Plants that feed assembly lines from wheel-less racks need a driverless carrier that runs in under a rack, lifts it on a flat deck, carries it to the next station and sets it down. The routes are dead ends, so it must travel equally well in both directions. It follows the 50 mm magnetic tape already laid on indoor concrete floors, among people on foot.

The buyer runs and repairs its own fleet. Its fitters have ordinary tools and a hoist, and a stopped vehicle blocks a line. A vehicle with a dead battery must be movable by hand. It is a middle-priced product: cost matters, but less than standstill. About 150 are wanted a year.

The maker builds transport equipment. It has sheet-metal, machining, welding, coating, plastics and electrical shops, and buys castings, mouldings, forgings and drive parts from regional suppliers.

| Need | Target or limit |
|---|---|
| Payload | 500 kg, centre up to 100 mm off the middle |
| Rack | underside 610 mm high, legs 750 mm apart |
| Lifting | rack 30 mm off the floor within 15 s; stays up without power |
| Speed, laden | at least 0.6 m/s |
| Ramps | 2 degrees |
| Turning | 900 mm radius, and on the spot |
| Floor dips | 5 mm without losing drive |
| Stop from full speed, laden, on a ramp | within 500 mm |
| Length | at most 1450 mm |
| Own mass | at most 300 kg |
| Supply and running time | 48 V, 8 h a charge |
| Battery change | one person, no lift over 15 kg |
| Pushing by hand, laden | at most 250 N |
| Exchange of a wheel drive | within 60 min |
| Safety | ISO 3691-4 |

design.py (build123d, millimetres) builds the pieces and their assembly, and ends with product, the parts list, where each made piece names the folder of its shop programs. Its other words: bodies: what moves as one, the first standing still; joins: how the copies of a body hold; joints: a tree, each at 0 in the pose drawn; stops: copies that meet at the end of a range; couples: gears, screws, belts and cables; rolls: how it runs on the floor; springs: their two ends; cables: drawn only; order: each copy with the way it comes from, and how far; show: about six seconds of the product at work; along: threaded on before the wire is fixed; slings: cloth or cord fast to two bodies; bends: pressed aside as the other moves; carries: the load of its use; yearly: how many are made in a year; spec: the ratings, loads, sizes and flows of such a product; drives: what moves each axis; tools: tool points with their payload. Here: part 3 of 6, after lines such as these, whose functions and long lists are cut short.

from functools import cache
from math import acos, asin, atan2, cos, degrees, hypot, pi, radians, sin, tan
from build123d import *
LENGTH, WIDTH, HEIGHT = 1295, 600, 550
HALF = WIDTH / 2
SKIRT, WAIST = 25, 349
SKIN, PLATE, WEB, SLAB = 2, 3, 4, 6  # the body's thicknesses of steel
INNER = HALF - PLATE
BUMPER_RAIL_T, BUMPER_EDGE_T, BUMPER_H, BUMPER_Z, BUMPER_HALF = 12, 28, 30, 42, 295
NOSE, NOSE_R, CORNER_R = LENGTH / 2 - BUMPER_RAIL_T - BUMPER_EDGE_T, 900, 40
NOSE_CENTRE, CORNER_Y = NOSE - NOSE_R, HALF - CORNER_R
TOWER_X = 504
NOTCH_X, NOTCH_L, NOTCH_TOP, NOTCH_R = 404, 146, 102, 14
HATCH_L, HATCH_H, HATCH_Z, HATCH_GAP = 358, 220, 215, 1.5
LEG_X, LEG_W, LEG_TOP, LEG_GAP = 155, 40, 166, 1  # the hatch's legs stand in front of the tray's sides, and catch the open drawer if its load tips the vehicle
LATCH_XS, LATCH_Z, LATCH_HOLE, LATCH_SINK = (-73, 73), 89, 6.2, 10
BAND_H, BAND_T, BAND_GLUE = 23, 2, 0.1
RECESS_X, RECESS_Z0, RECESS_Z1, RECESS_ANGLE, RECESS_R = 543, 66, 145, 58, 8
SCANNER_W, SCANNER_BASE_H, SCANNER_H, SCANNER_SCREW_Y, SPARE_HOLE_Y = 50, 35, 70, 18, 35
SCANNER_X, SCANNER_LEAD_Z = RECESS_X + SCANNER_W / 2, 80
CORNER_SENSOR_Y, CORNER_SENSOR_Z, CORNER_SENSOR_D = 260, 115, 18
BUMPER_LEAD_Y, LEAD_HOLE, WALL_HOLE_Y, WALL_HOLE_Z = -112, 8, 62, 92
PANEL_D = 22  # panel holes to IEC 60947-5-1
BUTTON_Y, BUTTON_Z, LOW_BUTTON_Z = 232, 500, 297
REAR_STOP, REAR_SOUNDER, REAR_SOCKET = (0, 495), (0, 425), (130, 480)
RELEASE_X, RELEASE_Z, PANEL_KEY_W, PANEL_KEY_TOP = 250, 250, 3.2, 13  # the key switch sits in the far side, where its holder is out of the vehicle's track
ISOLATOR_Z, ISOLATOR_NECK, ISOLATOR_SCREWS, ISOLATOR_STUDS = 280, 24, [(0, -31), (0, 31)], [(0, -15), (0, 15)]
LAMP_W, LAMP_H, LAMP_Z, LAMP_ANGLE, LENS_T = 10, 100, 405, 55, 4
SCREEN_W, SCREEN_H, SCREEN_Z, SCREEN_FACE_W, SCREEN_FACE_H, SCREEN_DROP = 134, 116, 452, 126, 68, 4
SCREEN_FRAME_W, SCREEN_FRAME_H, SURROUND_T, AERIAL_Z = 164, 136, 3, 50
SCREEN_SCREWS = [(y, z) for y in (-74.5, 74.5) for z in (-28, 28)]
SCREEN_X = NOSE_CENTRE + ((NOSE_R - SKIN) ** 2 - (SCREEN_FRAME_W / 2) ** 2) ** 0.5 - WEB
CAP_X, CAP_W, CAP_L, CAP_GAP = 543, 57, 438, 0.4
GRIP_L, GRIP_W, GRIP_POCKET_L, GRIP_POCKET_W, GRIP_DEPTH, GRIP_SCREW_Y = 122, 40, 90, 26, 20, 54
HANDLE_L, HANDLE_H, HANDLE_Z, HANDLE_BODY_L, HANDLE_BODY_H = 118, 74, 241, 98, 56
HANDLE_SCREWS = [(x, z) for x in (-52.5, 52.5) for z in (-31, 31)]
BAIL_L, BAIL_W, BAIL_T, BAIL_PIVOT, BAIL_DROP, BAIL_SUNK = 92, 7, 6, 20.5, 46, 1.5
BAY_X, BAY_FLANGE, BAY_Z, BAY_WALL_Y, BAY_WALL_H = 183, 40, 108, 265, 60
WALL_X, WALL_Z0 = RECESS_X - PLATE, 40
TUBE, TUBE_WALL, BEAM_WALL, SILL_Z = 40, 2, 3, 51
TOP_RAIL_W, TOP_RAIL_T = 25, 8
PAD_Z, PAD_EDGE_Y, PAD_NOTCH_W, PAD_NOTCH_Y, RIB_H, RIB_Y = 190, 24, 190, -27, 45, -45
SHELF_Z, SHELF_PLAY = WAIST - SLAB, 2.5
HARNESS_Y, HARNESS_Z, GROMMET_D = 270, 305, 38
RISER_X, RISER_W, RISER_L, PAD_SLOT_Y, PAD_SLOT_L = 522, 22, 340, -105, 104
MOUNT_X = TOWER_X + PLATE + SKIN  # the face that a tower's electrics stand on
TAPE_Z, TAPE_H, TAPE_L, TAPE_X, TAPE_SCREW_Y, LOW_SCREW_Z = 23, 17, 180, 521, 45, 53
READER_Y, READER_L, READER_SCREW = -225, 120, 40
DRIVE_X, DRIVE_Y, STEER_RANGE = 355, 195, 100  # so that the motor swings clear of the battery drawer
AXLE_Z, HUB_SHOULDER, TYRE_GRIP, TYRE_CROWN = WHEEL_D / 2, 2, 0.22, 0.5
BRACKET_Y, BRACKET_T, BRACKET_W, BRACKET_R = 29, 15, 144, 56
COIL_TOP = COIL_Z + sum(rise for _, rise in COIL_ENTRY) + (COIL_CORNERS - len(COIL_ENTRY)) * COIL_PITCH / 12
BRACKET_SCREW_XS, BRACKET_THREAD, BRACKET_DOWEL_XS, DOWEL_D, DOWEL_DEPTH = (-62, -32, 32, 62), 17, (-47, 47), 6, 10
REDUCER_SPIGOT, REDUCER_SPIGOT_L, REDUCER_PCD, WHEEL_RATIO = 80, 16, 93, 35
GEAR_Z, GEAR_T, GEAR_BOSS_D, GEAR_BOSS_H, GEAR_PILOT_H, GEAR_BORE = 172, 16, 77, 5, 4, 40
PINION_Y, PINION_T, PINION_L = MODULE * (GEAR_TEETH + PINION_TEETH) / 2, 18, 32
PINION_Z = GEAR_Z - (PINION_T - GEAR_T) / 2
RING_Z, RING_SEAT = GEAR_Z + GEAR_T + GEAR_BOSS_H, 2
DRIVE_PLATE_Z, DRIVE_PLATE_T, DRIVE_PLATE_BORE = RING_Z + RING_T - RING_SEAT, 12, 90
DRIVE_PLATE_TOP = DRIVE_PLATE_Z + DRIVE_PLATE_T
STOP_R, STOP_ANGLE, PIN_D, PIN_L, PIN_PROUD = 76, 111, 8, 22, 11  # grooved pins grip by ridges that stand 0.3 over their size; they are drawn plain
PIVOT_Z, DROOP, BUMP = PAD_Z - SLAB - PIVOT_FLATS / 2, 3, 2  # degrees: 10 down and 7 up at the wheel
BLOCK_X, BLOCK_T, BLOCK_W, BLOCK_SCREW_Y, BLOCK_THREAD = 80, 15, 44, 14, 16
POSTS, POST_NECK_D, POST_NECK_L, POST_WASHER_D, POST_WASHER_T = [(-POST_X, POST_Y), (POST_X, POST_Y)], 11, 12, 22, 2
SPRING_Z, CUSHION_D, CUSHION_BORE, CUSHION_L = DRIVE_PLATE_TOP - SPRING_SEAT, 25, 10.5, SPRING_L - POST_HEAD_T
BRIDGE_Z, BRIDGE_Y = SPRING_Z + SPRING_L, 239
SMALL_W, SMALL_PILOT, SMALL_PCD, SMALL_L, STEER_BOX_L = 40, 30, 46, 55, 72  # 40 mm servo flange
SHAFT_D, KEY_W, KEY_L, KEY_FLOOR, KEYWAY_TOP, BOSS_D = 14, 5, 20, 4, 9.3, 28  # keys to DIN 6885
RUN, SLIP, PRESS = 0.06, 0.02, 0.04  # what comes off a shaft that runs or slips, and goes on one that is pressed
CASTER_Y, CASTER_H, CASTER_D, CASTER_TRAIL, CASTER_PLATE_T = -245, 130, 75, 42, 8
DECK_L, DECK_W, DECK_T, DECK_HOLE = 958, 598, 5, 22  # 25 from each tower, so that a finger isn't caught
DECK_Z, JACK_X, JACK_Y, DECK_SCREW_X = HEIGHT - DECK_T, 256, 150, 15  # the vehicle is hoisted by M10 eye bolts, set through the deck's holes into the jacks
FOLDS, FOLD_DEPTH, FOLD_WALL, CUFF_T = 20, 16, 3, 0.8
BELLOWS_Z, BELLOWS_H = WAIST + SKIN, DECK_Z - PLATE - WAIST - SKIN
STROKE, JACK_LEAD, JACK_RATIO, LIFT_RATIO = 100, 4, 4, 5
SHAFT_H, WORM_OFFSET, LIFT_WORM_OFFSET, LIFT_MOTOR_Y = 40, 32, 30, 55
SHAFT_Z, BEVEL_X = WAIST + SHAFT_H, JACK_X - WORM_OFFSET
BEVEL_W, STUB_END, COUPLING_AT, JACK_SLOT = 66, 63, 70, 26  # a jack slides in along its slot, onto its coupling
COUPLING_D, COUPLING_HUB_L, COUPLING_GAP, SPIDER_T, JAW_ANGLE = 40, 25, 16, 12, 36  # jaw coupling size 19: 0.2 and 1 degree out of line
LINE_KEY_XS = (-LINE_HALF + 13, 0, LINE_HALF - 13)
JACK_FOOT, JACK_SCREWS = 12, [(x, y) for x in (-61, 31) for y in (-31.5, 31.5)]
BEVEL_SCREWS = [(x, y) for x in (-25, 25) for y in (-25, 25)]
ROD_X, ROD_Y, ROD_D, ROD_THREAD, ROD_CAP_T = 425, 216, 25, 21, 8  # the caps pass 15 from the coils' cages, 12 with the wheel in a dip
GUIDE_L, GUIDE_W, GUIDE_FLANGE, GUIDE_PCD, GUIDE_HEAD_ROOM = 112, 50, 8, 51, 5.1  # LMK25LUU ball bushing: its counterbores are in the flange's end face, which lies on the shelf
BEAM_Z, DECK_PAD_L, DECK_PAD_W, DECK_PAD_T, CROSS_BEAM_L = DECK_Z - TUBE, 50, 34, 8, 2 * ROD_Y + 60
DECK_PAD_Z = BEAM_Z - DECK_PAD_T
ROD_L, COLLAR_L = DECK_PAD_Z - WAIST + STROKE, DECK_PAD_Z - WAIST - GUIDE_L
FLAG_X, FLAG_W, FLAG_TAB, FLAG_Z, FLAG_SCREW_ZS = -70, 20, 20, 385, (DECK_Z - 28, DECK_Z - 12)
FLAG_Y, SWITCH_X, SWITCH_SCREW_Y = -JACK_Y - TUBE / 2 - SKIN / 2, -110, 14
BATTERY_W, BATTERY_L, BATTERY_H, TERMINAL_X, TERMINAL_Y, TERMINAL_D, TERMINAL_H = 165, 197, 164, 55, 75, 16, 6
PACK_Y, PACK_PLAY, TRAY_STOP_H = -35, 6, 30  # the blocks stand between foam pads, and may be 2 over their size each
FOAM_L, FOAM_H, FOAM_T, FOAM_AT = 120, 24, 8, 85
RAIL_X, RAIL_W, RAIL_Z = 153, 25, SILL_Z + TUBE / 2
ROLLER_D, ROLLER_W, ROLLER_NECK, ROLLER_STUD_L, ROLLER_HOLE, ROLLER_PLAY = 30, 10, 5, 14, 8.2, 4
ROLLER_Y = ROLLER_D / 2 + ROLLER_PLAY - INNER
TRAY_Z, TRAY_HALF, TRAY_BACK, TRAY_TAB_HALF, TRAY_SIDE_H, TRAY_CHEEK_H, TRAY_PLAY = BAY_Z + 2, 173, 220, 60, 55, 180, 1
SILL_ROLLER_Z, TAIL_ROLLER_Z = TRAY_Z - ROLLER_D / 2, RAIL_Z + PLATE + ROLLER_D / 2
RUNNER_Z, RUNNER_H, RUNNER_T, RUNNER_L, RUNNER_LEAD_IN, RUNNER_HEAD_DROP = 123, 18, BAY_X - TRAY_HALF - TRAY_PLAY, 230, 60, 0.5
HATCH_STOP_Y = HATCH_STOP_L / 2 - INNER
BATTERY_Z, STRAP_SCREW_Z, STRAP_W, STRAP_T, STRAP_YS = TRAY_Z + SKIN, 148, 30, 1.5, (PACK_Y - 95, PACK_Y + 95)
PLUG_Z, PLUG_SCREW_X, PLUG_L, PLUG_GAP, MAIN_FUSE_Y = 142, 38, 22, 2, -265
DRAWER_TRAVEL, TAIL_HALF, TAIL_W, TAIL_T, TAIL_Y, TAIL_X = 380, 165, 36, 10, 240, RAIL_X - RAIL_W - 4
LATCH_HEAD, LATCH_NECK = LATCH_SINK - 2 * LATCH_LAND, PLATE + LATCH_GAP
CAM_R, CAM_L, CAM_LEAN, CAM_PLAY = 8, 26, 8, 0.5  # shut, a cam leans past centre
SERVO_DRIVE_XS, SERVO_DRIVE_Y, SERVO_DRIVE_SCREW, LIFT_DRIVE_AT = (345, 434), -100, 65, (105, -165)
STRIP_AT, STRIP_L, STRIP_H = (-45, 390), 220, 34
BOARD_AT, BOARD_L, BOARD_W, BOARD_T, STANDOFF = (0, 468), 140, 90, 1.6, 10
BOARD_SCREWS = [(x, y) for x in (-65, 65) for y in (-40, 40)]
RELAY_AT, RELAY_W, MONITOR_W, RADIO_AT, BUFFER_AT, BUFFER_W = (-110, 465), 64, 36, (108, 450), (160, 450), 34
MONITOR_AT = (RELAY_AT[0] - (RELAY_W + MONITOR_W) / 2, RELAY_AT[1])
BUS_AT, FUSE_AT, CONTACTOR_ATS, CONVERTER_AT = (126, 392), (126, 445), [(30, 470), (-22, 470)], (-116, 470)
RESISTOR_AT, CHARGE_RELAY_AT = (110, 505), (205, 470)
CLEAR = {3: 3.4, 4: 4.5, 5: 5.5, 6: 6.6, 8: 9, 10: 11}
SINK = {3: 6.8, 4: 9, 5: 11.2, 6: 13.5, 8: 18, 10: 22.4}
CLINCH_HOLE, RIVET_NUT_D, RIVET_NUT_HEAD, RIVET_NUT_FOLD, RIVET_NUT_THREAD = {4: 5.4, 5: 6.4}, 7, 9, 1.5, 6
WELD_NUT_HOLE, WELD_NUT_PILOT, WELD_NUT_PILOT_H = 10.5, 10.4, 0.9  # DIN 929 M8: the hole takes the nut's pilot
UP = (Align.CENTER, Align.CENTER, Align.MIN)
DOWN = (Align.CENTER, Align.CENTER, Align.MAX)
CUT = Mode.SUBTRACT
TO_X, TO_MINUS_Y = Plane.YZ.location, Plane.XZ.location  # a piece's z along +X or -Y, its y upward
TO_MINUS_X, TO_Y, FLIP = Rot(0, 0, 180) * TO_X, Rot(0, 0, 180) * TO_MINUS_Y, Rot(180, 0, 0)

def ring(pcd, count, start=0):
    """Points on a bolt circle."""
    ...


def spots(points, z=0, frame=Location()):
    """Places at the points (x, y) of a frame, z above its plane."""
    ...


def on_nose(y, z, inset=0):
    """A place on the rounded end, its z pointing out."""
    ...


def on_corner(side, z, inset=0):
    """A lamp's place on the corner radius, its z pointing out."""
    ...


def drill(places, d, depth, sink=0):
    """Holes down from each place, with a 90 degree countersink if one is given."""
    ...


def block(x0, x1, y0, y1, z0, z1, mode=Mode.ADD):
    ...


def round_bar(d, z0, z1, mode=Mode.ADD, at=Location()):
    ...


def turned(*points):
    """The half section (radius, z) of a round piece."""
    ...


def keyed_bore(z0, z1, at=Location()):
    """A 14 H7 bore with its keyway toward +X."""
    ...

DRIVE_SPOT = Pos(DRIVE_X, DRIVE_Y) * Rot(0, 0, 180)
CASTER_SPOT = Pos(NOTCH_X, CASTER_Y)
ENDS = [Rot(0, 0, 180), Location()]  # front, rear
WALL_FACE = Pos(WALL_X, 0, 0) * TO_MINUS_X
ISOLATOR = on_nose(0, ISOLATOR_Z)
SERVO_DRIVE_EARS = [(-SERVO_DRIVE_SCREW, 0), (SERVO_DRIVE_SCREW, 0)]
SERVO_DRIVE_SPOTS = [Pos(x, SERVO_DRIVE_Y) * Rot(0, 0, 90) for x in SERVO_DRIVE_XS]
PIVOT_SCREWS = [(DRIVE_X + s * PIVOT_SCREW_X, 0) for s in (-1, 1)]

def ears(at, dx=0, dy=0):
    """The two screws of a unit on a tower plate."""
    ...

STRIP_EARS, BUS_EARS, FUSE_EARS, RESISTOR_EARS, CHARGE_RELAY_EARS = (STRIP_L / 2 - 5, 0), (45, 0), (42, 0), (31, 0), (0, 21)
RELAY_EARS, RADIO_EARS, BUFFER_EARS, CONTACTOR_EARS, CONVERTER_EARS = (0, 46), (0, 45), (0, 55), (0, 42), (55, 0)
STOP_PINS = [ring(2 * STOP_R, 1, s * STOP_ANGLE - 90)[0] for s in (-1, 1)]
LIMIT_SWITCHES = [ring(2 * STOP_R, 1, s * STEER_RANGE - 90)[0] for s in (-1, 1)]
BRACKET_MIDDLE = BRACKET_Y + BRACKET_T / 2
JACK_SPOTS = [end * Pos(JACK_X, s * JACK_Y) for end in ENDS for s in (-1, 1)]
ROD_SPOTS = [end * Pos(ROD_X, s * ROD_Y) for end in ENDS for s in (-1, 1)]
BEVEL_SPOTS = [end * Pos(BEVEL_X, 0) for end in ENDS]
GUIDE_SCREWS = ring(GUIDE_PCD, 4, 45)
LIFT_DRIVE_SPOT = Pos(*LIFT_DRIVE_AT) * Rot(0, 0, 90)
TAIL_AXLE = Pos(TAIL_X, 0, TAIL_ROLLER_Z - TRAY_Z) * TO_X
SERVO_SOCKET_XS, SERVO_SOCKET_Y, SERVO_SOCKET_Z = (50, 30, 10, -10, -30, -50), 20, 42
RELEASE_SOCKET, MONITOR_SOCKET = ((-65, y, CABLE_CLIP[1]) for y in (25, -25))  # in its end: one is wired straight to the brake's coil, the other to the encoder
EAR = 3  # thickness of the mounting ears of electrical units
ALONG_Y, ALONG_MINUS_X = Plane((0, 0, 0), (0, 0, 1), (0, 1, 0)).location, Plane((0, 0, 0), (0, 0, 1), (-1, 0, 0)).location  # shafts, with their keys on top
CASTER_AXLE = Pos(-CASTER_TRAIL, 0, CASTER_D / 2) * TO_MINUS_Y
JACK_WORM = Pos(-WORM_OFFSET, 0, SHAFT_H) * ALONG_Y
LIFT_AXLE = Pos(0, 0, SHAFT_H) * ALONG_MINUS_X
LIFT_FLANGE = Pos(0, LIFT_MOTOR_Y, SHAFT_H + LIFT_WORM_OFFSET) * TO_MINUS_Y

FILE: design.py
def jaws(count, angle, start):
    """Sectors of a coupling's ring, with their middles from start on."""
    with BuildSketch() as sectors:
        with PolarLocations(0, count, start):
            Polygon((0, 0), *(ring(2 * COUPLING_D, 1, s * angle / 2)[0] for s in (-1, 1)), align=None)
        Circle(COUPLING_D / 2, mode=Mode.INTERSECT)
        Circle(10.5, mode=CUT)
    return sectors.sketch


COUPLING_SCREW = Pos(COUPLING_D / 2, 0, (COUPLING_GAP + COUPLING_HUB_L) / 2) * TO_X


@cache
def make_coupling_hub():
    """About the coupling's middle; its mate is the same, turned over."""
    face = COUPLING_GAP / 2
    with BuildPart() as hub:
        extrude(Pos(0, 0, face) * jaws(3, JAW_ANGLE, 30), amount=face + SPIDER_T / 2, dir=(0, 0, -1))
        round_bar(COUPLING_D, face, face + COUPLING_HUB_L)
        keyed_bore(face, face + COUPLING_HUB_L)
        drill([COUPLING_SCREW], 5, COUPLING_D / 2)
    return hub.part


@cache
def make_coupling_spider():
    with BuildPart() as spider:
        round_bar(COUPLING_D, -SPIDER_T / 2, SPIDER_T / 2)
        round_bar(SHAFT_D + 2, -SPIDER_T, SPIDER_T, CUT)
        extrude(jaws(6, JAW_ANGLE, 30), amount=SPIDER_T, both=True, mode=CUT)
    return spider.part


@cache
def make_roller_stud():
    """M8 stud, hexagon and journal, with the needles as one ridge"""
    middle = ROLLER_NECK + ROLLER_W / 2
    with BuildPart() as stud:
        with BuildSketch():
            RegularPolygon(13 / 2, 6, major_radius=False)
        extrude(amount=ROLLER_NECK - 0.2)
        round_bar(8, -ROLLER_STUD_L, 0)
        round_bar(12, 0, ROLLER_NECK + ROLLER_W)
        round_bar(16, middle - 2, middle + 2)
    return stud.part


@cache
def make_roller():
    middle = ROLLER_NECK + ROLLER_W / 2
    with BuildPart() as roller:
        round_bar(ROLLER_D, ROLLER_NECK, ROLLER_NECK + ROLLER_W)
        chamfer(roller.edges().filter_by(GeomType.CIRCLE), 0.5)
        round_bar(12 + RUN, 0, ROLLER_NECK + ROLLER_W, CUT)
        round_bar(16 + RUN, middle - 2.1, middle + 2.1, CUT)
    return roller.part


@cache
def make_key():
    with BuildPart() as key:
        with BuildSketch():
            SlotOverall(KEY_L, KEY_W)
        extrude(amount=KEY_W)
    return key.part


@cache
def make_ball_bushing():
    with BuildPart() as bushing:
        with BuildSketch():
            Rectangle(GUIDE_W, GUIDE_W)
            Circle(31, mode=Mode.INTERSECT)
        extrude(amount=GUIDE_FLANGE)
        round_bar(40, GUIDE_FLANGE, GUIDE_L)
        round_bar(ROD_D + RUN, 0, GUIDE_L, CUT)
        drill(spots(GUIDE_SCREWS, GUIDE_FLANGE), CLEAR[5], GUIDE_FLANGE)
        drill(spots(GUIDE_SCREWS, 0, FLIP), 9, GUIDE_HEAD_ROOM)
    return bushing.part


@cache
def make_slot_switch():
    with BuildPart() as switch:
        block(-19, 19, -3.5, 3.5, 0, EAR)
        block(-9, 9, -3.5, 3.5, EAR, 22)
        block(-2.5, 2.5, -4, 4, 8, 22, CUT)
        drill(spots([(-SWITCH_SCREW_Y, 0), (SWITCH_SCREW_Y, 0)], EAR), CLEAR[3], EAR)
    return switch.part


@cache
def make_bellows():
    """Pleated coated fabric with a flat cuff at each end."""
    with BuildPart() as bellows:
        for wall, mode in ((0, Mode.ADD), (FOLD_WALL, CUT)):
            for k in range(2 * FOLDS + 1):
                inset = 1 + wall + (0 if k % 2 else FOLD_DEPTH)
                with BuildSketch(Plane.XY.offset(k * BELLOWS_H / (2 * FOLDS))):
                    Rectangle(DECK_L - 2 * inset, DECK_W - 2 * inset)
            loft(ruled=True, mode=mode)
        with BuildSketch(Plane.XY, Plane.XY.offset(BELLOWS_H - CUFF_T)):
            Rectangle(DECK_L - 4, DECK_W - 4)
            Rectangle(DECK_L - 2 * (FOLD_DEPTH + FOLD_WALL + 2), DECK_W - 2 * (FOLD_DEPTH + FOLD_WALL + 2), mode=CUT)
        extrude(amount=CUFF_T)
    return bellows.part


@cache
def make_bumper_edge():
    r0, half = NOSE_R + BUMPER_RAIL_T, BUMPER_H / 2
    with BuildPart() as edge:
        with BuildSketch(Plane.XZ.rotated((0, 0, -20))) as section:
            with Locations((r0, 0)):
                Rectangle(BUMPER_EDGE_T, BUMPER_H, align=(Align.MIN, Align.CENTER))
            fillet(section.vertices().group_by(Axis.X)[-1], half / 2)
        revolve(axis=Axis.Z, revolution_arc=40)
        Box(4 * NOSE_R, 2 * BUMPER_HALF, 2 * BUMPER_H, mode=Mode.INTERSECT)
    return edge.part


@cache
def make_scanner_base():
    with BuildPart() as base:
        with BuildSketch():
            RectangleRounded(SCANNER_W, SCANNER_W, 4)
        extrude(amount=SCANNER_BASE_H - 2)
        block(SCANNER_W / 2 - 0.5, SCANNER_W, -17, 17, 17, 30, CUT)
        block(SCANNER_W / 2 - 1, SCANNER_W, -6, 6, 3, 13, CUT)
        drill(spots([(0, -SCANNER_SCREW_Y), (0, SCANNER_SCREW_Y)], 0, FLIP), 3, 7)
    return base.part


@cache
def make_scanner_head():
    with BuildPart() as head:
        with BuildSketch(Plane.XY.offset(SCANNER_BASE_H)):
            RectangleRounded(SCANNER_W, SCANNER_W, 4)
        extrude(amount=-2)
        with Locations((0, 0, SCANNER_BASE_H)):
            Cone(21, 23, SCANNER_H - SCANNER_BASE_H, align=UP)
            with GridLocations(41, 41, 2, 2):
                Cylinder(2.5, 1.5, align=UP)
    return head.part


@cache
def make_corner_sensor():
    with BuildPart() as sensor:
        round_bar(CORNER_SENSOR_D, -13, 17)
        chamfer(sensor.edges().sort_by(Axis.Z)[-1], 1)
    return sensor.part


@cache
def make_sensor_nut():
    with BuildPart() as nut:
        round_bar(27, 0, 9)
        chamfer(nut.edges().sort_by(Axis.Z)[-1], 1.5)
        round_bar(CORNER_SENSOR_D, 0, 9, CUT)
    return nut.part


@cache
def make_sensor_back_nut():
    with BuildPart() as nut:
        with BuildSketch():
            RegularPolygon(12, 6, major_radius=False)
            Circle(CORNER_SENSOR_D / 2, mode=CUT)
        extrude(amount=4)
    return nut.part


BARREL_L = 30


def barrel(bezel_d, bezel_h):
    """The M22 x 1 barrel and the bezel of a panel unit."""
    revolve(turned((0, -BARREL_L), (PANEL_D / 2 - 3, -BARREL_L), (PANEL_D / 2 - 3, -20), (PANEL_D / 2, -20), (PANEL_D / 2, 0), (bezel_d / 2, 0),
                   (bezel_d / 2, bezel_h - 1), (bezel_d / 2 - 1.5, bezel_h), (0, bezel_h)), Axis.Z)


@cache
def make_button():
    with BuildPart() as button:
        barrel(27, 2.5)
        round_bar(21.5, 1.5, 2.5, CUT)
        round_bar(19, 1.5, 2.5)
    return button.part


@cache
def make_stop_button():
    with BuildPart() as button:
        barrel(29, 8)
        revolve(turned((0, 8), (8, 8), (8, 15), (20, 17), (20, 22), (14, 26), (0, 27)), Axis.Z)
    return button.part


@cache
def make_sounder():
    with BuildPart() as sounder:
        barrel(29, 10)
        drill(spots(ring(14, 6) + [(0, 0)], 10), 3, 4)
    return sounder.part


ISOLATOR_SEAT, ISOLATOR_FLANGE, ISOLATOR_BACK, ISOLATOR_PROUD, ISOLATOR_SHANK = -SKIN - 0.13, 6, -40, 8, 14  # the flange's edges lie on the curved skin
ISOLATOR_BEAD, ISOLATOR_TAPS = (ISOLATOR_SHANK + 0.6, -17, -15), spots(ISOLATOR_SCREWS, ISOLATOR_SEAT)
ISOLATOR_POSTS = [Pos(x, y, ISOLATOR_BACK) * FLIP for x, y in ISOLATOR_STUDS]


@cache
def make_isolator():
    """Goes in from behind and is held by two screws; a wall stands between its two M8 studs, which are drawn with lug and nut."""
    with BuildPart() as switch:
        with BuildSketch(Plane.XY.offset(ISOLATOR_SEAT)):
            SlotOverall(80, 30, rotation=90)
        extrude(amount=-ISOLATOR_FLANGE)
        round_bar(ISOLATOR_NECK, ISOLATOR_SEAT, ISOLATOR_PROUD)
        round_bar(54, ISOLATOR_BACK, ISOLATOR_SEAT - ISOLATOR_FLANGE / 2)
        block(-22, 22, -1.5, 1.5, ISOLATOR_BACK - 18, ISOLATOR_BACK)
        for post in ISOLATOR_POSTS:
            round_bar(TERMINAL_D, 0, TERMINAL_H, at=post)
            with BuildSketch(Plane(post)):
                RegularPolygon(13 / 2, 6, major_radius=False, rotation=30)
            extrude(amount=11)
            round_bar(8, 0, 12.5, at=post)
        round_bar(ISOLATOR_SHANK, -20, ISOLATOR_PROUD, CUT)
        round_bar(*ISOLATOR_BEAD, CUT)
        drill(ISOLATOR_TAPS, 5, ISOLATOR_FLANGE)
    return switch.part


@cache
def make_isolator_handle():
    """Clicks into the switch, and pulls out in the off position only, so that the vehicle stays dead."""
    with BuildPart() as handle:
        round_bar(ISOLATOR_SHANK, -20, ISOLATOR_PROUD)
        round_bar(*ISOLATOR_BEAD)  # its sprung catch, drawn as a bead
        round_bar(ISOLATOR_NECK + 4, ISOLATOR_PROUD, ISOLATOR_PROUD + 4)
        with BuildSketch(Plane.XY.offset(ISOLATOR_PROUD)):
            SlotOverall(44, 9, rotation=90)
        extrude(amount=18)
    return handle.part


@cache
def make_release_switch():
    """Flat, so that it stays within the band."""
    with BuildPart() as switch:
        barrel(27, BAND_T)
        block(0.1 - PANEL_KEY_W / 2, PANEL_KEY_W / 2 - 0.1, 0, PANEL_KEY_TOP - 0.3, 0.2 - PLATE, 0)
        block(-0.8, 0.8, -4, 4, -10, BAND_T, CUT)
    return switch.part


@cache
def make_charge_socket():
    with BuildPart() as socket:
        barrel(28, 6)
        drill(spots(ring(9, 3, 90), 6), 3.5, 12)
    return socket.part


@cache
def make_panel_nut():
    with BuildPart() as nut:
        with BuildSketch():
            RegularPolygon(12.5, 6, major_radius=False)
            Circle(PANEL_D / 2, mode=CUT)
        extrude(amount=3)
    return nut.part


@cache
def make_lamp_strip():
    with BuildPart() as strip:
        Box(8, LAMP_H - 12, 3, align=DOWN)
    return strip.part


SCREEN_DEPTH, GLASS_W, GLASS_H = 32, 96, 56


@cache
def make_touchscreen():
    """Its face fills the surround's window; z = 0 is the back of the surround."""
    with BuildPart() as screen:
        with BuildSketch():
            RectangleRounded(SCREEN_FRAME_W - 4, 84, 4)
        extrude(amount=-EAR)
        with BuildSketch(Plane.XY.offset(SURROUND_T)):
            with Locations((0, -SCREEN_DROP)):
                RectangleRounded(SCREEN_FACE_W, SCREEN_FACE_H, 1.5)
        extrude(amount=-SCREEN_DEPTH)
        with Locations((0, -SCREEN_DROP, SURROUND_T)):
            Box(GLASS_W, GLASS_H, 1, align=DOWN, mode=CUT)
        drill(spots(SCREEN_SCREWS), CLEAR[4], EAR)
    return screen.part


@cache
def make_screen_glass():
    with BuildPart() as glass:
        with Locations((0, -SCREEN_DROP, SURROUND_T)):
            Box(GLASS_W, GLASS_H, 1, align=DOWN)
    return glass.part


@cache
def make_grip():
    with BuildPart() as grip:
        with BuildSketch():
            RectangleRounded(GRIP_W, GRIP_L, 17)
        extrude(amount=PLATE)
        with BuildSketch():
            SlotOverall(GRIP_POCKET_L + 4, GRIP_POCKET_W + 4, rotation=90)
        extrude(amount=-GRIP_DEPTH)
        with BuildSketch(Plane.XY.offset(PLATE)):
            SlotOverall(GRIP_POCKET_L, GRIP_POCKET_W, rotation=90)
        extrude(amount=-GRIP_DEPTH - 1, mode=CUT)
        drill(spots([(0, -GRIP_SCREW_Y), (0, GRIP_SCREW_Y)], PLATE), CLEAR[3], PLATE, SINK[3])
    return grip.part


BAIL_AXIS = Pos(0, BAIL_PIVOT, -BAIL_SUNK) * TO_X


@cache
def make_handle_dish():
    floor, top = -BAIL_SUNK - BAIL_T / 2, BAIL_PIVOT + BAIL_T / 2 + 0.03
    with BuildPart() as dish:
        with BuildSketch():
            RectangleRounded(HANDLE_L, HANDLE_H, 5)
        extrude(amount=1.5)
        with BuildSketch():
            RectangleRounded(HANDLE_BODY_L, HANDLE_BODY_H, 5)
        extrude(amount=-14)
        block(-BAIL_L / 2 - 0.6, BAIL_L / 2 + 0.6, BAIL_PIVOT - BAIL_DROP - 0.8, top, floor, 2, CUT)
        block(BAIL_W - BAIL_L / 2 + 0.6, BAIL_L / 2 - BAIL_W - 0.6, 13, top, floor, 1.5)
        block(BAIL_W - BAIL_L / 2, BAIL_L / 2 - BAIL_W, BAIL_PIVOT - BAIL_DROP + BAIL_W, 13, -12.5, floor, CUT)
        round_bar(3.1, -BAIL_L / 2, BAIL_L / 2, CUT, BAIL_AXIS)
        drill(spots(HANDLE_SCREWS, 1.5), CLEAR[4], 1.5)
    return dish.part

@cache
def make_handle_bail():
    """About its pivot, hanging down."""
    with BuildPart() as bail:
        with BuildSketch() as loop:
            Rectangle(BAIL_L, BAIL_DROP, align=(Align.CENTER, Align.MAX))
            fillet(loop.vertices().group_by(Axis.Y)[0], 2)
        extrude(amount=BAIL_T / 2, both=True)
        round_bar(BAIL_T, -BAIL_L / 2, BAIL_L / 2, at=TO_X)
        block(BAIL_W - BAIL_L / 2, BAIL_L / 2 - BAIL_W, BAIL_W - BAIL_DROP, BAIL_T, -BAIL_T, BAIL_T, CUT)
        round_bar(3, -BAIL_L / 2, BAIL_L / 2, at=TO_X)
    return bail.part


@cache
def make_battery():
    with BuildPart() as battery:
        Box(BATTERY_W, BATTERY_L, BATTERY_H, align=UP)
        chamfer(battery.edges(), 2.5)
        for s in (-1, 1):
            round_bar(TERMINAL_D, BATTERY_H, BATTERY_H + TERMINAL_H, at=Pos(s * TERMINAL_X, TERMINAL_Y))
    return battery.part


BOOT_LEAD_Z = TERMINAL_H + 3


@cache
def make_terminal_boot():
    """Is stretched over a post, 3% under its size, and covers the lug; the lead leaves along +X."""
    along = Pos(0, 0, BOOT_LEAD_Z) * TO_X
    with BuildPart() as boot:
        round_bar(22, 0, BOOT_LEAD_Z + 6)
        round_bar(11, 0, 24, at=along)
        round_bar(TERMINAL_D - 0.5, 0, BOOT_LEAD_Z + 4, CUT)
        round_bar(6.2, 0, 24, CUT, along)
    return boot.part


@cache
def make_battery_pad():
    """Drawn free; the blocks squeeze it by a quarter."""
    with BuildPart() as pad:
        Box(FOAM_L, FOAM_H, FOAM_T, align=UP)
    return pad.part


def connector(length):
    block(-PLUG_SCREW_X - 7, PLUG_SCREW_X + 7, -12, 12, 0, 4)
    block(-28, 28, -14, 14, 4, length)
    drill(spots([(-PLUG_SCREW_X, 0), (PLUG_SCREW_X, 0)], 4), CLEAR[4], 4)


@cache
def make_battery_plug():
    """The half that stays live: its contacts lie deep in the insulator, out of reach."""
    with BuildPart() as plug:
        connector(PLUG_L)
        drill(spots([(-14, 0), (14, 0)], PLUG_L), 8.1, 17, 11)
    return plug.part


@cache
def make_battery_socket():
    """The half on the vehicle has the pins, which are dead once the drawer is drawn."""
    length = BAY_WALL_Y - TRAY_BACK - PLUG_L - PLUG_GAP
    with BuildPart() as socket:
        connector(length)
        with Locations((-14, 0, length), (14, 0, length)):
            Cylinder(4, 15, align=UP)
        chamfer(socket.edges().group_by(Axis.Z)[-1], 1)
    return socket.part


def unit(length, width, height, screw):
    """An electrical unit on a base with two ears; screw is the place of one ear."""
    x, y = max(length / 2, screw[0] + 5), max(width / 2, screw[1] + 5)
    block(-x, x, -y, y, 0, EAR)
    block(-length / 2, length / 2, -width / 2, width / 2, EAR, height)
    drill(spots(ears((0, 0), *screw), EAR), CLEAR[4], EAR)


@cache
def make_servo_drive():
    with BuildPart() as drive:
        unit(118, 80, 32, SERVO_DRIVE_EARS[1])
        for k in range(5):
            block(-59, 59, -36 + 8 * k, -32 + 8 * k, 26, 32, CUT)
        for x in SERVO_SOCKET_XS:
            block(x - 8, x + 8, SERVO_SOCKET_Y - 6, SERVO_SOCKET_Y + 6, 32, SERVO_SOCKET_Z)
        for x, y, z in (RELEASE_SOCKET, MONITOR_SOCKET):
            block(x, -59, y - 8, y + 8, z - 5, z + 5)
    return drive.part


@cache
def make_terminal_strip():
    with BuildPart() as strip:
        unit(STRIP_L - 20, 22, STRIP_H, STRIP_EARS)
        drill(spots([(14 * k, 0) for k in range(-6, 7)], STRIP_H), 5, 4)
    return strip.part


@cache
def make_bus_block():
    with BuildPart() as bus:
        unit(80, 26, 34, BUS_EARS)
        drill(spots([(12 * k, 0) for k in range(-2, 3)], 34), 7, 4)
    return bus.part


@cache
def make_fuse_holder():
    with BuildPart() as holder:
        unit(74, 22, 26, FUSE_EARS)
    return holder.part


@cache
def make_contactor():
    with BuildPart() as contactor:
        unit(40, 72, 20, CONTACTOR_EARS)
        round_bar(38, -36, 8, at=Pos(0, 0, 24) * Rot(-90, 0, 0))
        block(-20, 20, 8, 36, 20, 44)
    return contactor.part


@cache
def make_precharge_resistor():
    with BuildPart() as resistor:
        unit(50, 16, 16, RESISTOR_EARS)
    return resistor.part


@cache
def make_charge_relay():
    with BuildPart() as relay:
        unit(26, 30, 32, CHARGE_RELAY_EARS)
    return relay.part


@cache
def make_converter():
    with BuildPart() as converter:
        unit(100, 76, 32, CONVERTER_EARS)
        for k in range(8):
            block(-44 + 12 * k, -39 + 12 * k, -38, 38, 24, 32, CUT)
    return converter.part


def safety_module(width):
    """Modules side by side are plugged together."""
    with BuildPart() as module:
        unit(width, 82, 44, RELAY_EARS)
        block(-width / 2, width / 2, -24, 24, 44, 70)
    return module.part


@cache
def make_safety_relay():
    return safety_module(RELAY_W)


@cache
def make_motion_monitor():
    return safety_module(MONITOR_W)


@cache
def make_buffer_battery():
    with BuildPart() as battery:
        unit(BUFFER_W, 100, 52, BUFFER_EARS)
    return battery.part


@cache
def make_radio():
    with BuildPart() as radio:
        unit(60, 80, 26, RADIO_EARS)
        round_bar(8, 40, 48, at=Pos(-20, 0, 15) * Rot(-90, 0, 0))  # the aerial's socket
    return radio.part


@cache
def make_aerial():
    """Stuck behind the acrylic over the screen, where no steel shields it."""
    with BuildPart() as aerial:
        Box(46, 12, 1, align=DOWN)
    return aerial.part


@cache
def make_tape_sensor():
    with BuildPart() as sensor:
        Box(24, TAPE_L, TAPE_H, align=DOWN)
        drill(spots([(0, s * (TAPE_SCREW_Y + 22)) for s in (-1, 1)]), 4, 9)
    return sensor.part


@cache
def make_station_reader():
    with BuildPart() as reader:
        with Locations((0, -4)):
            Box(READER_L, 24, 20, align=UP)
        drill(spots([(-READER_SCREW, 0), (READER_SCREW, 0)], 20), CLEAR[3], 20)
        drill(spots([(-READER_SCREW, 0), (READER_SCREW, 0)], 20), 6.5, 3)
    return reader.part


def grommet(length, width, t):
    """A rubber liner for a round or oblong hole in plate t, which lies from z = 0 down."""
    shape = lambda grow: Circle(width / 2 + grow) if length == width else SlotOverall(length + 2 * grow, width + 2 * grow, rotation=90)
    with BuildPart() as liner:
        for grow, z0, z1, mode in ((2.5, 0, 2, Mode.ADD), (0, -t, 0, Mode.ADD), (1, -t - 2, -t, Mode.ADD), (-2, -t - 2, 2, CUT)):
            with BuildSketch(Plane.XY.offset(z0)):
                shape(grow)
            extrude(amount=z1 - z0, mode=mode)
    return liner.part


@cache
def make_bulkhead_grommet():
    return grommet(GROMMET_D, GROMMET_D, WEB)


@cache
def make_pad_grommet():
    return grommet(PAD_SLOT_L, RISER_W, SLAB)


@cache
def make_tower_grommet():
    return grommet(RISER_L, RISER_W, PLATE)


@cache
def make_clip(bore, height):
    """A ring on a self-adhesive foot; the cables run along x."""
    along = Pos(0, 0, height) * TO_X
    with BuildPart() as clip:
        block(-9.5, 9.5, -9.5, 9.5, 0, 1.5)
        block(-4, 4, -3, 3, 0, height)
        round_bar(bore + 2.4, -4, 4, at=along)
        round_bar(bore, -4, 4, CUT, along)
    return clip.part


@cache
def make_lead_bush():
    """Lines the hole of a bumper's or scanner's lead, from inside."""
    with BuildPart() as bush:
        round_bar(LEAD_HOLE + 4, -1.5, 0)
        round_bar(LEAD_HOLE + 0.3, 0, SKIN)
        round_bar(4.2, -1.5, SKIN, CUT)
    return bush.part


@cache
def make_rivet_nut(wall):
    """As set, with its fold under the tube's wall."""
    body, head, fold = RIVET_NUT_D / 2, RIVET_NUT_HEAD / 2, -wall - RIVET_NUT_FOLD
    with BuildPart() as nut:
        revolve(turned((2.8, 0), (head, 0), (body, body - head), (body, -wall), (5.2, -wall), (5.2, fold), (body, fold), (body, fold - RIVET_NUT_THREAD), (2.5, fold - RIVET_NUT_THREAD),
                       (2.5, fold), (2.8, fold)), Axis.Z)
    return nut.part


@cache
def make_weld_nut():
    """DIN 929 M8, as welded."""
    with BuildPart() as nut:
        with BuildSketch():
            RegularPolygon(14 / 2, 6, major_radius=False)
        extrude(amount=6.5)
        round_bar(WELD_NUT_PILOT, -WELD_NUT_PILOT_H, 0)
        round_bar(8, -WELD_NUT_PILOT_H, 6.5, CUT)
    return nut.part


# ======== Standard parts

HEX_KEY = {3: 2.5, 4: 3, 5: 4, 6: 5, 8: 6, 10: 8}
CAP_HEAD = {3: 5.5, 4: 7, 5: 8.5, 6: 10, 8: 13, 10: 16}
BUTTON_HEAD = {3: 5.7, 4: 7.6, 5: 9.5, 8: 14}


@cache
def make_screw(standard, d, length):
    """ISO 4762, 7380, 10642 or 4026, with its origin where it bears."""
    r, tip = d / 2, min(0.12 * d, 0.6)
    head, top, key = {
        "ISO4762": lambda: ([(r, 0), (CAP_HEAD[d] / 2, 0), (CAP_HEAD[d] / 2, 0.9 * d), (0.45 * CAP_HEAD[d], d)], d, HEX_KEY[d]),
        "ISO7380": lambda: ([(r, 0), (BUTTON_HEAD[d] / 2, 0), (BUTTON_HEAD[d] / 2, 0.08 * d), (0.43 * BUTTON_HEAD[d], 0.26 * d), (0.42 * d, 0.55 * d)], 0.55 * d, 0.62 * d),
        "ISO10642": lambda: ([(r, -0.62 * d), (1.12 * d, 0)], 0, 0.62 * d),
        "ISO4026": lambda: ([(r, 0)], 0, d / 2),
    }[standard]()
    with BuildPart() as screw:
        revolve(turned((0, -length), (r - tip, -length), (r, tip - length), *head, (0, top)), Axis.Z)
        with BuildSketch(Plane.XY.offset(top)):
            RegularPolygon(key / 2, 6, major_radius=False)
        extrude(amount=-0.42 * d, mode=CUT)
    return screw.part


@cache
def make_caster_bolt():
    """ISO 4017 M8 x 25."""
    with BuildPart() as bolt:
        with BuildSketch():
            RegularPolygon(13 / 2, 6, major_radius=False)
        extrude(amount=5.3)
        round_bar(8, -25, 0)
    return bolt.part


@cache
def make_lock_nut(d):
    """ISO 10511."""
    flats, body, height = {4: (7, 3.2, 5), 5: (8, 4.7, 6.2), 8: (13, 6.8, 9.2)}[d]
    with BuildPart() as nut:
        with BuildSketch():
            RegularPolygon(flats / 2, 6, major_radius=False)
        extrude(amount=body)
        round_bar(0.9 * flats, body, height)
        round_bar(d, 0, height, CUT)
    return nut.part


@cache
def make_sleeve(outside, bore, length):
    """A washer, a standoff or a stud."""
    with BuildPart() as sleeve:
        round_bar(outside, 0, length)
        if bore:
            round_bar(bore, 0, length, CUT)
    return sleeve.part


@cache
def make_dowel(d, length):
    with BuildPart() as dowel:
        round_bar(d, 0, length)
        chamfer(dowel.edges().filter_by(GeomType.CIRCLE), d / 10)
    return dowel.part


@cache
def make_clinch_nut(d):
    body, height = {4: (7.9, 2), 5: (8.7, 2)}[d]
    with BuildPart() as nut:
        round_bar(body, 0, height)
        round_bar(CLINCH_HOLE[d], -0.9, 0)
        round_bar(d, -0.9, height, CUT)
    return nut.part


# ======== Where each copy lies; of a pair, the front one comes first

FRONT, REAR = ENDS


def both(*places):
    return [end * place for end in ENDS for place in places]


def in_drives(*places):
    return both(*(DRIVE_SPOT * place for place in places))


def at_each(frames, *places):
    return [frame * place for frame in frames for place in places]


AXLE = Pos(0, 0, AXLE_Z) * TO_MINUS_Y
BRACKET_FACE = AXLE * Pos(0, 0, -BRACKET_Y)
STEER_BOX = Pos(0, PINION_Y, DRIVE_PLATE_TOP)
STEER_MOTOR = STEER_BOX * Pos(0, 0, STEER_BOX_L) * Rot(0, 0, 180) * FLIP
PINION = Pos(0, PINION_Y, PINION_Z) * Rot(0, 0, 90)
PIVOT = Pos(0, DRIVE_Y, PIVOT_Z)
PIVOT_BLOCKS = in_drives(*(PIVOT * side * Pos(0, 0, BLOCK_T / 2 - BLOCK_X) for side in (TO_X, TO_MINUS_X)))
ON_SHELF = Pos(0, 0, WAIST)
MOTORS = in_drives(BRACKET_FACE * Pos(0, 0, -REDUCER_SPIGOT_L)) + [ON_SHELF * LIFT_FLANGE]
CASTERS = [Pos(-NOTCH_X, -CASTER_Y), CASTER_SPOT]
JACKS, GUIDES = at_each(JACK_SPOTS, ON_SHELF), at_each(ROD_SPOTS, ON_SHELF)
BEVELS = at_each(BEVEL_SPOTS, Pos(0, 0, SHAFT_Z))
COUPLINGS = at_each(BEVELS, Pos(0, -COUPLING_AT) * ALONG_Y, Pos(0, COUPLING_AT) * ALONG_Y, Pos(-COUPLING_AT, 0) * ALONG_MINUS_X)
COUPLING_HUBS = at_each(COUPLINGS, Location(), FLIP)
COLLARS, ROD_CAPS = at_each(GUIDES, Pos(0, 0, GUIDE_L + COLLAR_L / 2)), at_each(GUIDES, Pos(0, 0, -STROKE - ROD_CAP_T) * FLIP)
SWITCHES = [Pos(SWITCH_X, FLAG_Y, FLAG_Z + z) * TO_X for z in (0, STROKE)]
SERVO_DRIVES = both(*at_each(SERVO_DRIVE_SPOTS, Pos(0, 0, PAD_Z))) + [ON_SHELF * LIFT_DRIVE_SPOT]
TOWER_PLATE = Pos(MOUNT_X, 0, 0) * TO_X
CONTROL_PLATE, POWER_PLATE = both(TOWER_PLATE)
BOARD = CONTROL_PLATE * Pos(*BOARD_AT, STANDOFF - SKIN)
SCREEN = FRONT * Pos(SCREEN_X, 0, SCREEN_Z) * TO_X
CAP = Pos(CAP_X, 0, HEIGHT)
LENS = [on_corner(s, LAMP_Z, LENS_T - 1) for s in (-1, 1)]
PANEL_UNITS = {
    "Button": both(*(on_nose(s * BUTTON_Y, BUTTON_Z) for s in (-1, 1))) + [FRONT * on_nose(0, LOW_BUTTON_Z)],
    "Stop button": [on_nose(*REAR_STOP)],
    "Sounder": [on_nose(*REAR_SOUNDER)],
    "Charge socket": [on_nose(*REAR_SOCKET)],
}
FAR_SIDE = Pos(0, HALF, RELEASE_Z) * TO_Y
RELEASE = FAR_SIDE * Pos(RELEASE_X, 0)
STUD_BOOTS = at_each([ISOLATOR], *ISOLATOR_POSTS)
HATCH_FACE = Pos(0, -HALF, 0) * TO_MINUS_Y
HANDLE = HATCH_FACE * Pos(0, HANDLE_Z)
TRAY_SIDES = [Pos(TRAY_HALF, 0, 0) * TO_X, Pos(-TRAY_HALF, 0, 0) * TO_MINUS_X]
STRAP_SEATS = at_each(TRAY_SIDES, *(Pos(y, STRAP_SCREW_Z) for y in STRAP_YS))
PLUG, SOCKET = Pos(0, TRAY_BACK, PLUG_Z) * TO_Y, Pos(0, BAY_WALL_Y, PLUG_Z) * TO_MINUS_Y
PLUG_EARS = [(-PLUG_SCREW_X, 0), (PLUG_SCREW_X, 0)]
LATCHES = [HATCH_FACE * Pos(x, LATCH_Z) * Rot(0, 0, CAM_LEAN) for x in LATCH_XS]
BAY_SIDES = [Pos(s * BAY_X, 0, RUNNER_Z) * Rot(0, -s * 90, 0) for s in (-1, 1)]
HATCH_STOPS = at_each(BAY_SIDES, Pos(0, HATCH_STOP_Y))
TAIL_BRACKETS = [Pos(0, TAIL_Y, TRAY_Z) * end for end in ENDS]
SILL_ROLLERS = [Pos(0, ROLLER_Y) * end * Pos(RAIL_X, 0, SILL_ROLLER_Z) * TO_X for end in ENDS]
TAIL_ROLLERS = at_each(TAIL_BRACKETS, TAIL_AXLE)
PACK = [Pos(0, PACK_Y, BATTERY_Z) * end for end in ENDS]
JACK_SEATS, BEVEL_SEATS = at_each(JACKS, *spots(JACK_SCREWS, JACK_FOOT)), at_each(BEVELS, *spots(BEVEL_SCREWS, SHAFT_H))
READER = WALL_FACE * Pos(-READER_Y, LOW_SCREW_Z)
BUMPER = Pos(NOSE_CENTRE, 0, BUMPER_Z)
SCANNER = Pos(SCANNER_X, 0, RECESS_Z0)
CORNER_SENSORS = both(*(Pos(RECESS_X, s * CORNER_SENSOR_Y, CORNER_SENSOR_Z) * TO_X for s in (-1, 1)))
BATTERY_X, BATTERY_Y = (BATTERY_W + 0.5) / 2, (BATTERY_L + 0.5) / 2
INNER_POST_X, OUTER_POST_X, POST_ROW_YS = BATTERY_X - TERMINAL_X, BATTERY_X + TERMINAL_X, [PACK_Y + s * (BATTERY_Y - TERMINAL_Y) for s in (-1, 1)]
BATTERY_TOP, BATTERY_LEAD_X, NEAR_ROW, FAR_ROW = BATTERY_Z + BATTERY_H, 92, *POST_ROW_YS
BOOTS = [(s * INNER_POST_X, y, 90 + 90 * s) for y in POST_ROW_YS for s in (-1, 1)] + [(OUTER_POST_X, NEAR_ROW, -90), (OUTER_POST_X, FAR_ROW, 180), (-OUTER_POST_X, FAR_ROW, 90), (-OUTER_POST_X, NEAR_ROW, 0)]
ACROSS, CORNER_LEAD_Z, CROSSING_X, LIFT_LEAD_X, PAD_LEAD_X = Rot(0, 0, 90), 205, 495, 20, 494

AT = {
    "Plain side": [FRONT * Pos(0, -INNER)],
    "Hatch side": [Pos(0, -INNER)],
    "End shell": [FRONT],
    "Isolator shell": [REAR],
    "End sill": ENDS,
    "End wall": both(Pos(WALL_X, 0)),
    "Recess plate": both(Pos(0, 0, RECESS_Z0 - PLATE), Pos(0, 0, RECESS_Z1)),
    "End top": both(Pos(0, 0, WAIST - PLATE)),
    "Front bulkhead": [FRONT],
    "Bulkhead": [REAR],
    "Wheel pad": both(Pos(0, 0, PAD_Z)),
    "Pad rib": both(Pos(0, RIB_Y, PAD_Z - SLAB)),
    "Pivot nut": both(*spots(PIVOT_SCREWS, PAD_Z)),
    "Spring bridge": ENDS,
    "Cable trough": ENDS,
    "Caster pedestal": both(CASTER_SPOT * Pos(0, 0, CASTER_H)),
    "Top rail": both(Pos(0, INNER - TOP_RAIL_W / 2, SHELF_Z)),
    "Sill tube": both(Pos(0, INNER - TUBE / 2, SILL_Z)),
    "Bay wall": [Pos(0, BAY_WALL_Y)],
    "Drawer rail": both(Pos(RAIL_X, 0, (RAIL_Z + BAY_Z) / 2) * TO_MINUS_X),
    "Drawer stop": [Pos(0, TAIL_Y - TAIL_W / 2 - DRAWER_TRAVEL, RAIL_Z)],
    "Front shell": [FRONT],
    "Rear shell": [REAR],
    "Tower top": both(Pos(0, 0, HEIGHT - PLATE)),
    "Tower foot": both(ON_SHELF),
    "Tower back": both(Pos(TOWER_X, 0)),
    "Cap ledge": both(CAP * Pos(0, 0, -PLATE - WEB)),
    "Cap": both(CAP),
    "Grip": both(CAP),
    "Screen frame": [SCREEN],
    "Screen surround": [SCREEN],
    "Touchscreen": [SCREEN * Pos(0, 0, -SURROUND_T)],
    "Screen glass": [SCREEN * Pos(0, 0, -SURROUND_T)],
    "Aerial": [SCREEN * Pos(0, AERIAL_Z, -SURROUND_T)],
    "Lamp lens": both(*LENS),
    "Lamp strip": both(*LENS),
    **PANEL_UNITS,
    "Panel nut": [p * Pos(0, 0, -SKIN - 0.1) * FLIP for places in PANEL_UNITS.values() for p in places] + [RELEASE * Pos(0, 0, -PLATE) * FLIP],
    "Release switch": [RELEASE],
    "Isolator": [ISOLATOR],
    "Isolator handle": [ISOLATOR],
    "Stud boot": STUD_BOOTS,
    "Band": both(ON_SHELF),
    "Bumper rail": both(BUMPER),
    "Bumper edge": both(BUMPER),
    "Scanner base": both(SCANNER),
    "Scanner head": both(SCANNER),
    "Corner sensor": CORNER_SENSORS,
    "Sensor nut": CORNER_SENSORS,
    "Sensor back nut": at_each(CORNER_SENSORS, Pos(0, 0, -PLATE) * FLIP),
    "Tape bracket": both(Pos(WALL_X, 0)),
    "Tape sensor": both(Pos(TAPE_X, 0, TAPE_Z + TAPE_H)),
    "Station reader": [READER],
    "Control plate": [CONTROL_PLATE],
    "Power plate": [POWER_PLATE],
    "Controller board": [BOARD],
    "Terminal strip": both(TOWER_PLATE * Pos(*STRIP_AT)),
    "Safety relay": [CONTROL_PLATE * Pos(*RELAY_AT)],
    "Motion monitor": [CONTROL_PLATE * Pos(*MONITOR_AT)],
    "Radio": [CONTROL_PLATE * Pos(*RADIO_AT)],
    "Buffer battery": [CONTROL_PLATE * Pos(*BUFFER_AT)],
    "Bus block": [POWER_PLATE * Pos(*BUS_AT)],
    "Charge fuse": [POWER_PLATE * Pos(*FUSE_AT)],
    "Contactor": spots(CONTACTOR_ATS, 0, POWER_PLATE),
    "Precharge resistor": [POWER_PLATE * Pos(*RESISTOR_AT)],
    "Charge relay": [POWER_PLATE * Pos(*CHARGE_RELAY_AT)],
    "Converter": [POWER_PLATE * Pos(*CONVERTER_AT)],
    "Servo drive": SERVO_DRIVES,
    "Bulkhead grommet": both(*(Pos(BAY_X + WEB, s * HARNESS_Y, HARNESS_Z) * TO_X for s in (-1, 1))),
    "Pad grommet": both(Pos(RISER_X, PAD_SLOT_Y, PAD_Z)),
    "Tower grommet": both(Pos(RISER_X, 0, WAIST)),
    "Harness clip": both(*(Pos(x, INNER, HARNESS_Z) * TO_MINUS_Y for x in (-235, 235, 345, 455))) + [Pos(x, -INNER, HARNESS_Z) * TO_Y for x in (345, 455)],
    "Cable clip": (both(Pos(DRIVE_X - SMALL_W / 2, DRIVE_Y - PINION_Y, COIL_TOP + 3.75) * TO_MINUS_X, Pos(CROSSING_X, 150, WAIST - PLATE) * ACROSS * FLIP)
                   + [Pos(CROSSING_X, -150, WAIST - PLATE) * ACROSS * FLIP] + [Pos(LIFT_LEAD_X, y, SHELF_Z) * ACROSS * FLIP for y in (0, 170)]
                   + both(Pos(PAD_LEAD_X, SERVO_DRIVE_Y, PAD_Z) * ACROSS)),
    "Lead clip": (both(*(WALL_FACE * Pos(-y, CORNER_LEAD_Z) for y in (110, 215)))
                  + [Pos(s * x, y, BATTERY_TOP + STRAP_T) * ACROSS for s, y in zip((1, -1), STRAP_YS) for x in (BATTERY_LEAD_X, OUTER_POST_X)]
                  + [FAR_SIDE * Pos(400, 0, -PLATE) * FLIP]),
    "Post": in_drives(*spots(POSTS, BRIDGE_Z)),
    "Spring": in_drives(*spots(POSTS, SPRING_Z)),
    "Cushion": in_drives(*spots(POSTS, SPRING_Z)),
    "Pivot shaft": in_drives(PIVOT),
    "Pivot block": PIVOT_BLOCKS,
    "Pivot bush": PIVOT_BLOCKS,
    "Drive plate": in_drives(Pos(0, 0, DRIVE_PLATE_Z)),
    "Outer ring": in_drives(Pos(0, 0, RING_Z)),
    "Inner ring": in_drives(Pos(0, 0, RING_Z)),
    "Steering gear": in_drives(Pos(0, 0, GEAR_Z)),
    "Steering pinion": in_drives(PINION),
    "Pinion guard": in_drives(Location()),
    "Steering gearbox": in_drives(STEER_BOX),
    "Steering carrier": in_drives(STEER_BOX * Rot(0, 0, 90)),
    "Steering sun": in_drives(STEER_BOX * Rot(0, 0, 180)),
    "Steering stator": in_drives(STEER_MOTOR),
    "Steering encoder": in_drives(STEER_MOTOR),
    "Steering rotor": in_drives(STEER_MOTOR),
    "Limit switch": in_drives(*spots(LIMIT_SWITCHES, GEAR_Z + GEAR_T + PIN_PROUD + 1.5)),
    "Stop pin": in_drives(*spots(STOP_PINS, DRIVE_PLATE_Z - PIN_PROUD)),
    "Gear pin": in_drives(Pos(0, -STOP_R, GEAR_Z + GEAR_T + PIN_PROUD - PIN_L)),
    "Wheel bracket": in_drives(BRACKET_FACE),
    "Lead guide": in_drives(Location()),
    "Coil cage": in_drives(Location()),
    "Bracket dowel": in_drives(*(Pos(x, BRACKET_MIDDLE, GEAR_Z - DOWEL_DEPTH) for x in BRACKET_DOWEL_XS)),
    "Wheel reducer": in_drives(BRACKET_FACE),
    "Wheel sun": in_drives(BRACKET_FACE),
    "Wheel carrier": in_drives(BRACKET_FACE),
    "Wheel hub": in_drives(AXLE),
    "Tyre": in_drives(AXLE),
    "Tyre band": in_drives(AXLE),
    "Servo stator": MOTORS,
    "Servo brake": MOTORS,
    "Servo encoder": MOTORS,
    "Servo rotor": MOTORS,
    "Caster plate": CASTERS,
    "Caster fork": CASTERS,
    "Caster arm": CASTERS,
    "Caster pad": CASTERS,
    "Caster wheel": at_each(CASTERS, CASTER_AXLE),
    "Shelf": [ON_SHELF],
    "Jack housing": JACKS,
    "Jack worm": at_each(JACKS, JACK_WORM),
    "Jack wheel": JACKS,
    "Jack spindle": JACKS,
    "Bevel box": [BEVELS[0], BEVELS[1] * FLIP],
    "Bevel input": at_each(BEVELS, ALONG_MINUS_X),
    "Bevel output": [BEVELS[0] * ALONG_Y, BEVELS[1] * Rot(0, 0, 180) * ALONG_Y],
    "Coupling hub": COUPLING_HUBS,
    "Coupling spider": COUPLINGS,
    "Line shaft": [Pos(0, 0, SHAFT_Z)],
    "Key": [Pos(x, 0, SHAFT_Z + KEY_FLOOR) for x in LINE_KEY_XS],
    "Lift reducer": [ON_SHELF],
    "Lift worm": [ON_SHELF * LIFT_FLANGE],
    "Lift wheel": [ON_SHELF * LIFT_AXLE],
    "Ball bushing": GUIDES,
    "Guide rod": at_each(ROD_SPOTS, Pos(0, 0, DECK_PAD_Z)),
    "Stop collar": COLLARS,
    "Rod cap": ROD_CAPS,
    "Deck beam": [Pos(0, s * JACK_Y, BEAM_Z + TUBE / 2) for s in (-1, 1)],
    "Cross beam": both(Pos(ROD_X, 0, BEAM_Z + TUBE / 2)),
    "Deck pad": at_each(JACK_SPOTS, Pos(0, 0, DECK_PAD_Z)) + at_each(ROD_SPOTS, Pos(0, 0, DECK_PAD_Z) * Rot(0, 0, 90)),
    "Deck": [Pos(0, 0, HEIGHT)],
    "Upper flange": [Pos(0, 0, DECK_Z)],
    "Bellows": [Pos(0, 0, BELLOWS_Z)],
    "Lower flange": [ON_SHELF],
    "Flag": [Pos(FLAG_X, FLAG_Y)],
    "Switch bracket": [Pos(SWITCH_X, FLAG_Y, WAIST)],
    "Slot switch": SWITCHES,
    "Hatch": [HATCH_FACE * Pos(0, HATCH_Z, -PLATE)],
    "Hatch leg": [HATCH_FACE * Pos(s * LEG_X, 0) for s in (-1, 1)],
    "Handle dish": [HANDLE],
    "Handle bail": [HANDLE * Pos(0, BAIL_PIVOT, -BAIL_SUNK)],
    "Tray": [Pos(0, 0, TRAY_Z)],
    "Tray stop": at_each(PACK, Pos(0, -BATTERY_L - PACK_PLAY)),
    "Tail bar": [Pos(0, TAIL_Y, BATTERY_Z)],
    "Tail bracket": TAIL_BRACKETS,
    "Roller stud": SILL_ROLLERS + TAIL_ROLLERS,
    "Roller": SILL_ROLLERS + TAIL_ROLLERS,
    "Roller nut": at_each(SILL_ROLLERS, Pos(0, 0, -PLATE) * FLIP),
    "Main fuse": [Pos(0, MAIN_FUSE_Y, BATTERY_Z)],
    "Battery": at_each(PACK, Pos(-BATTERY_X, -BATTERY_Y), Pos(BATTERY_X, -BATTERY_Y)),
    "Battery pad": at_each(PACK, *(side * Pos(s * FOAM_AT, TRAY_STOP_H / 2 + 1) for side in (Pos(0, -BATTERY_L - PACK_PLAY) * TO_Y, Pos(TRAY_HALF - SKIN, 0) * TO_MINUS_X) for s in (-1, 1))),
    "Terminal boot": [Pos(x, y, BATTERY_TOP) * Rot(0, 0, turn) for x, y, turn in BOOTS],
    "Battery strap": [Pos(0, y, BATTERY_TOP + STRAP_T) * FLIP for y in STRAP_YS],
    "Battery plug": [PLUG],
    "Battery socket": [SOCKET],
    "Runner": BAY_SIDES,
    "Hatch stop": HATCH_STOPS,
    "Latch spindle": LATCHES,
    "Latch washer": at_each(LATCHES, Pos(0, 0, -PLATE - 0.1) * FLIP),
    "Latch cam": at_each(LATCHES, Pos(0, 0, -LATCH_NECK)),
    "Latch nut": at_each(LATCHES, Pos(0, 0, -LATCH_NECK - WEB) * FLIP),
    "Standoff": spots(BOARD_SCREWS, -STANDOFF, BOARD),
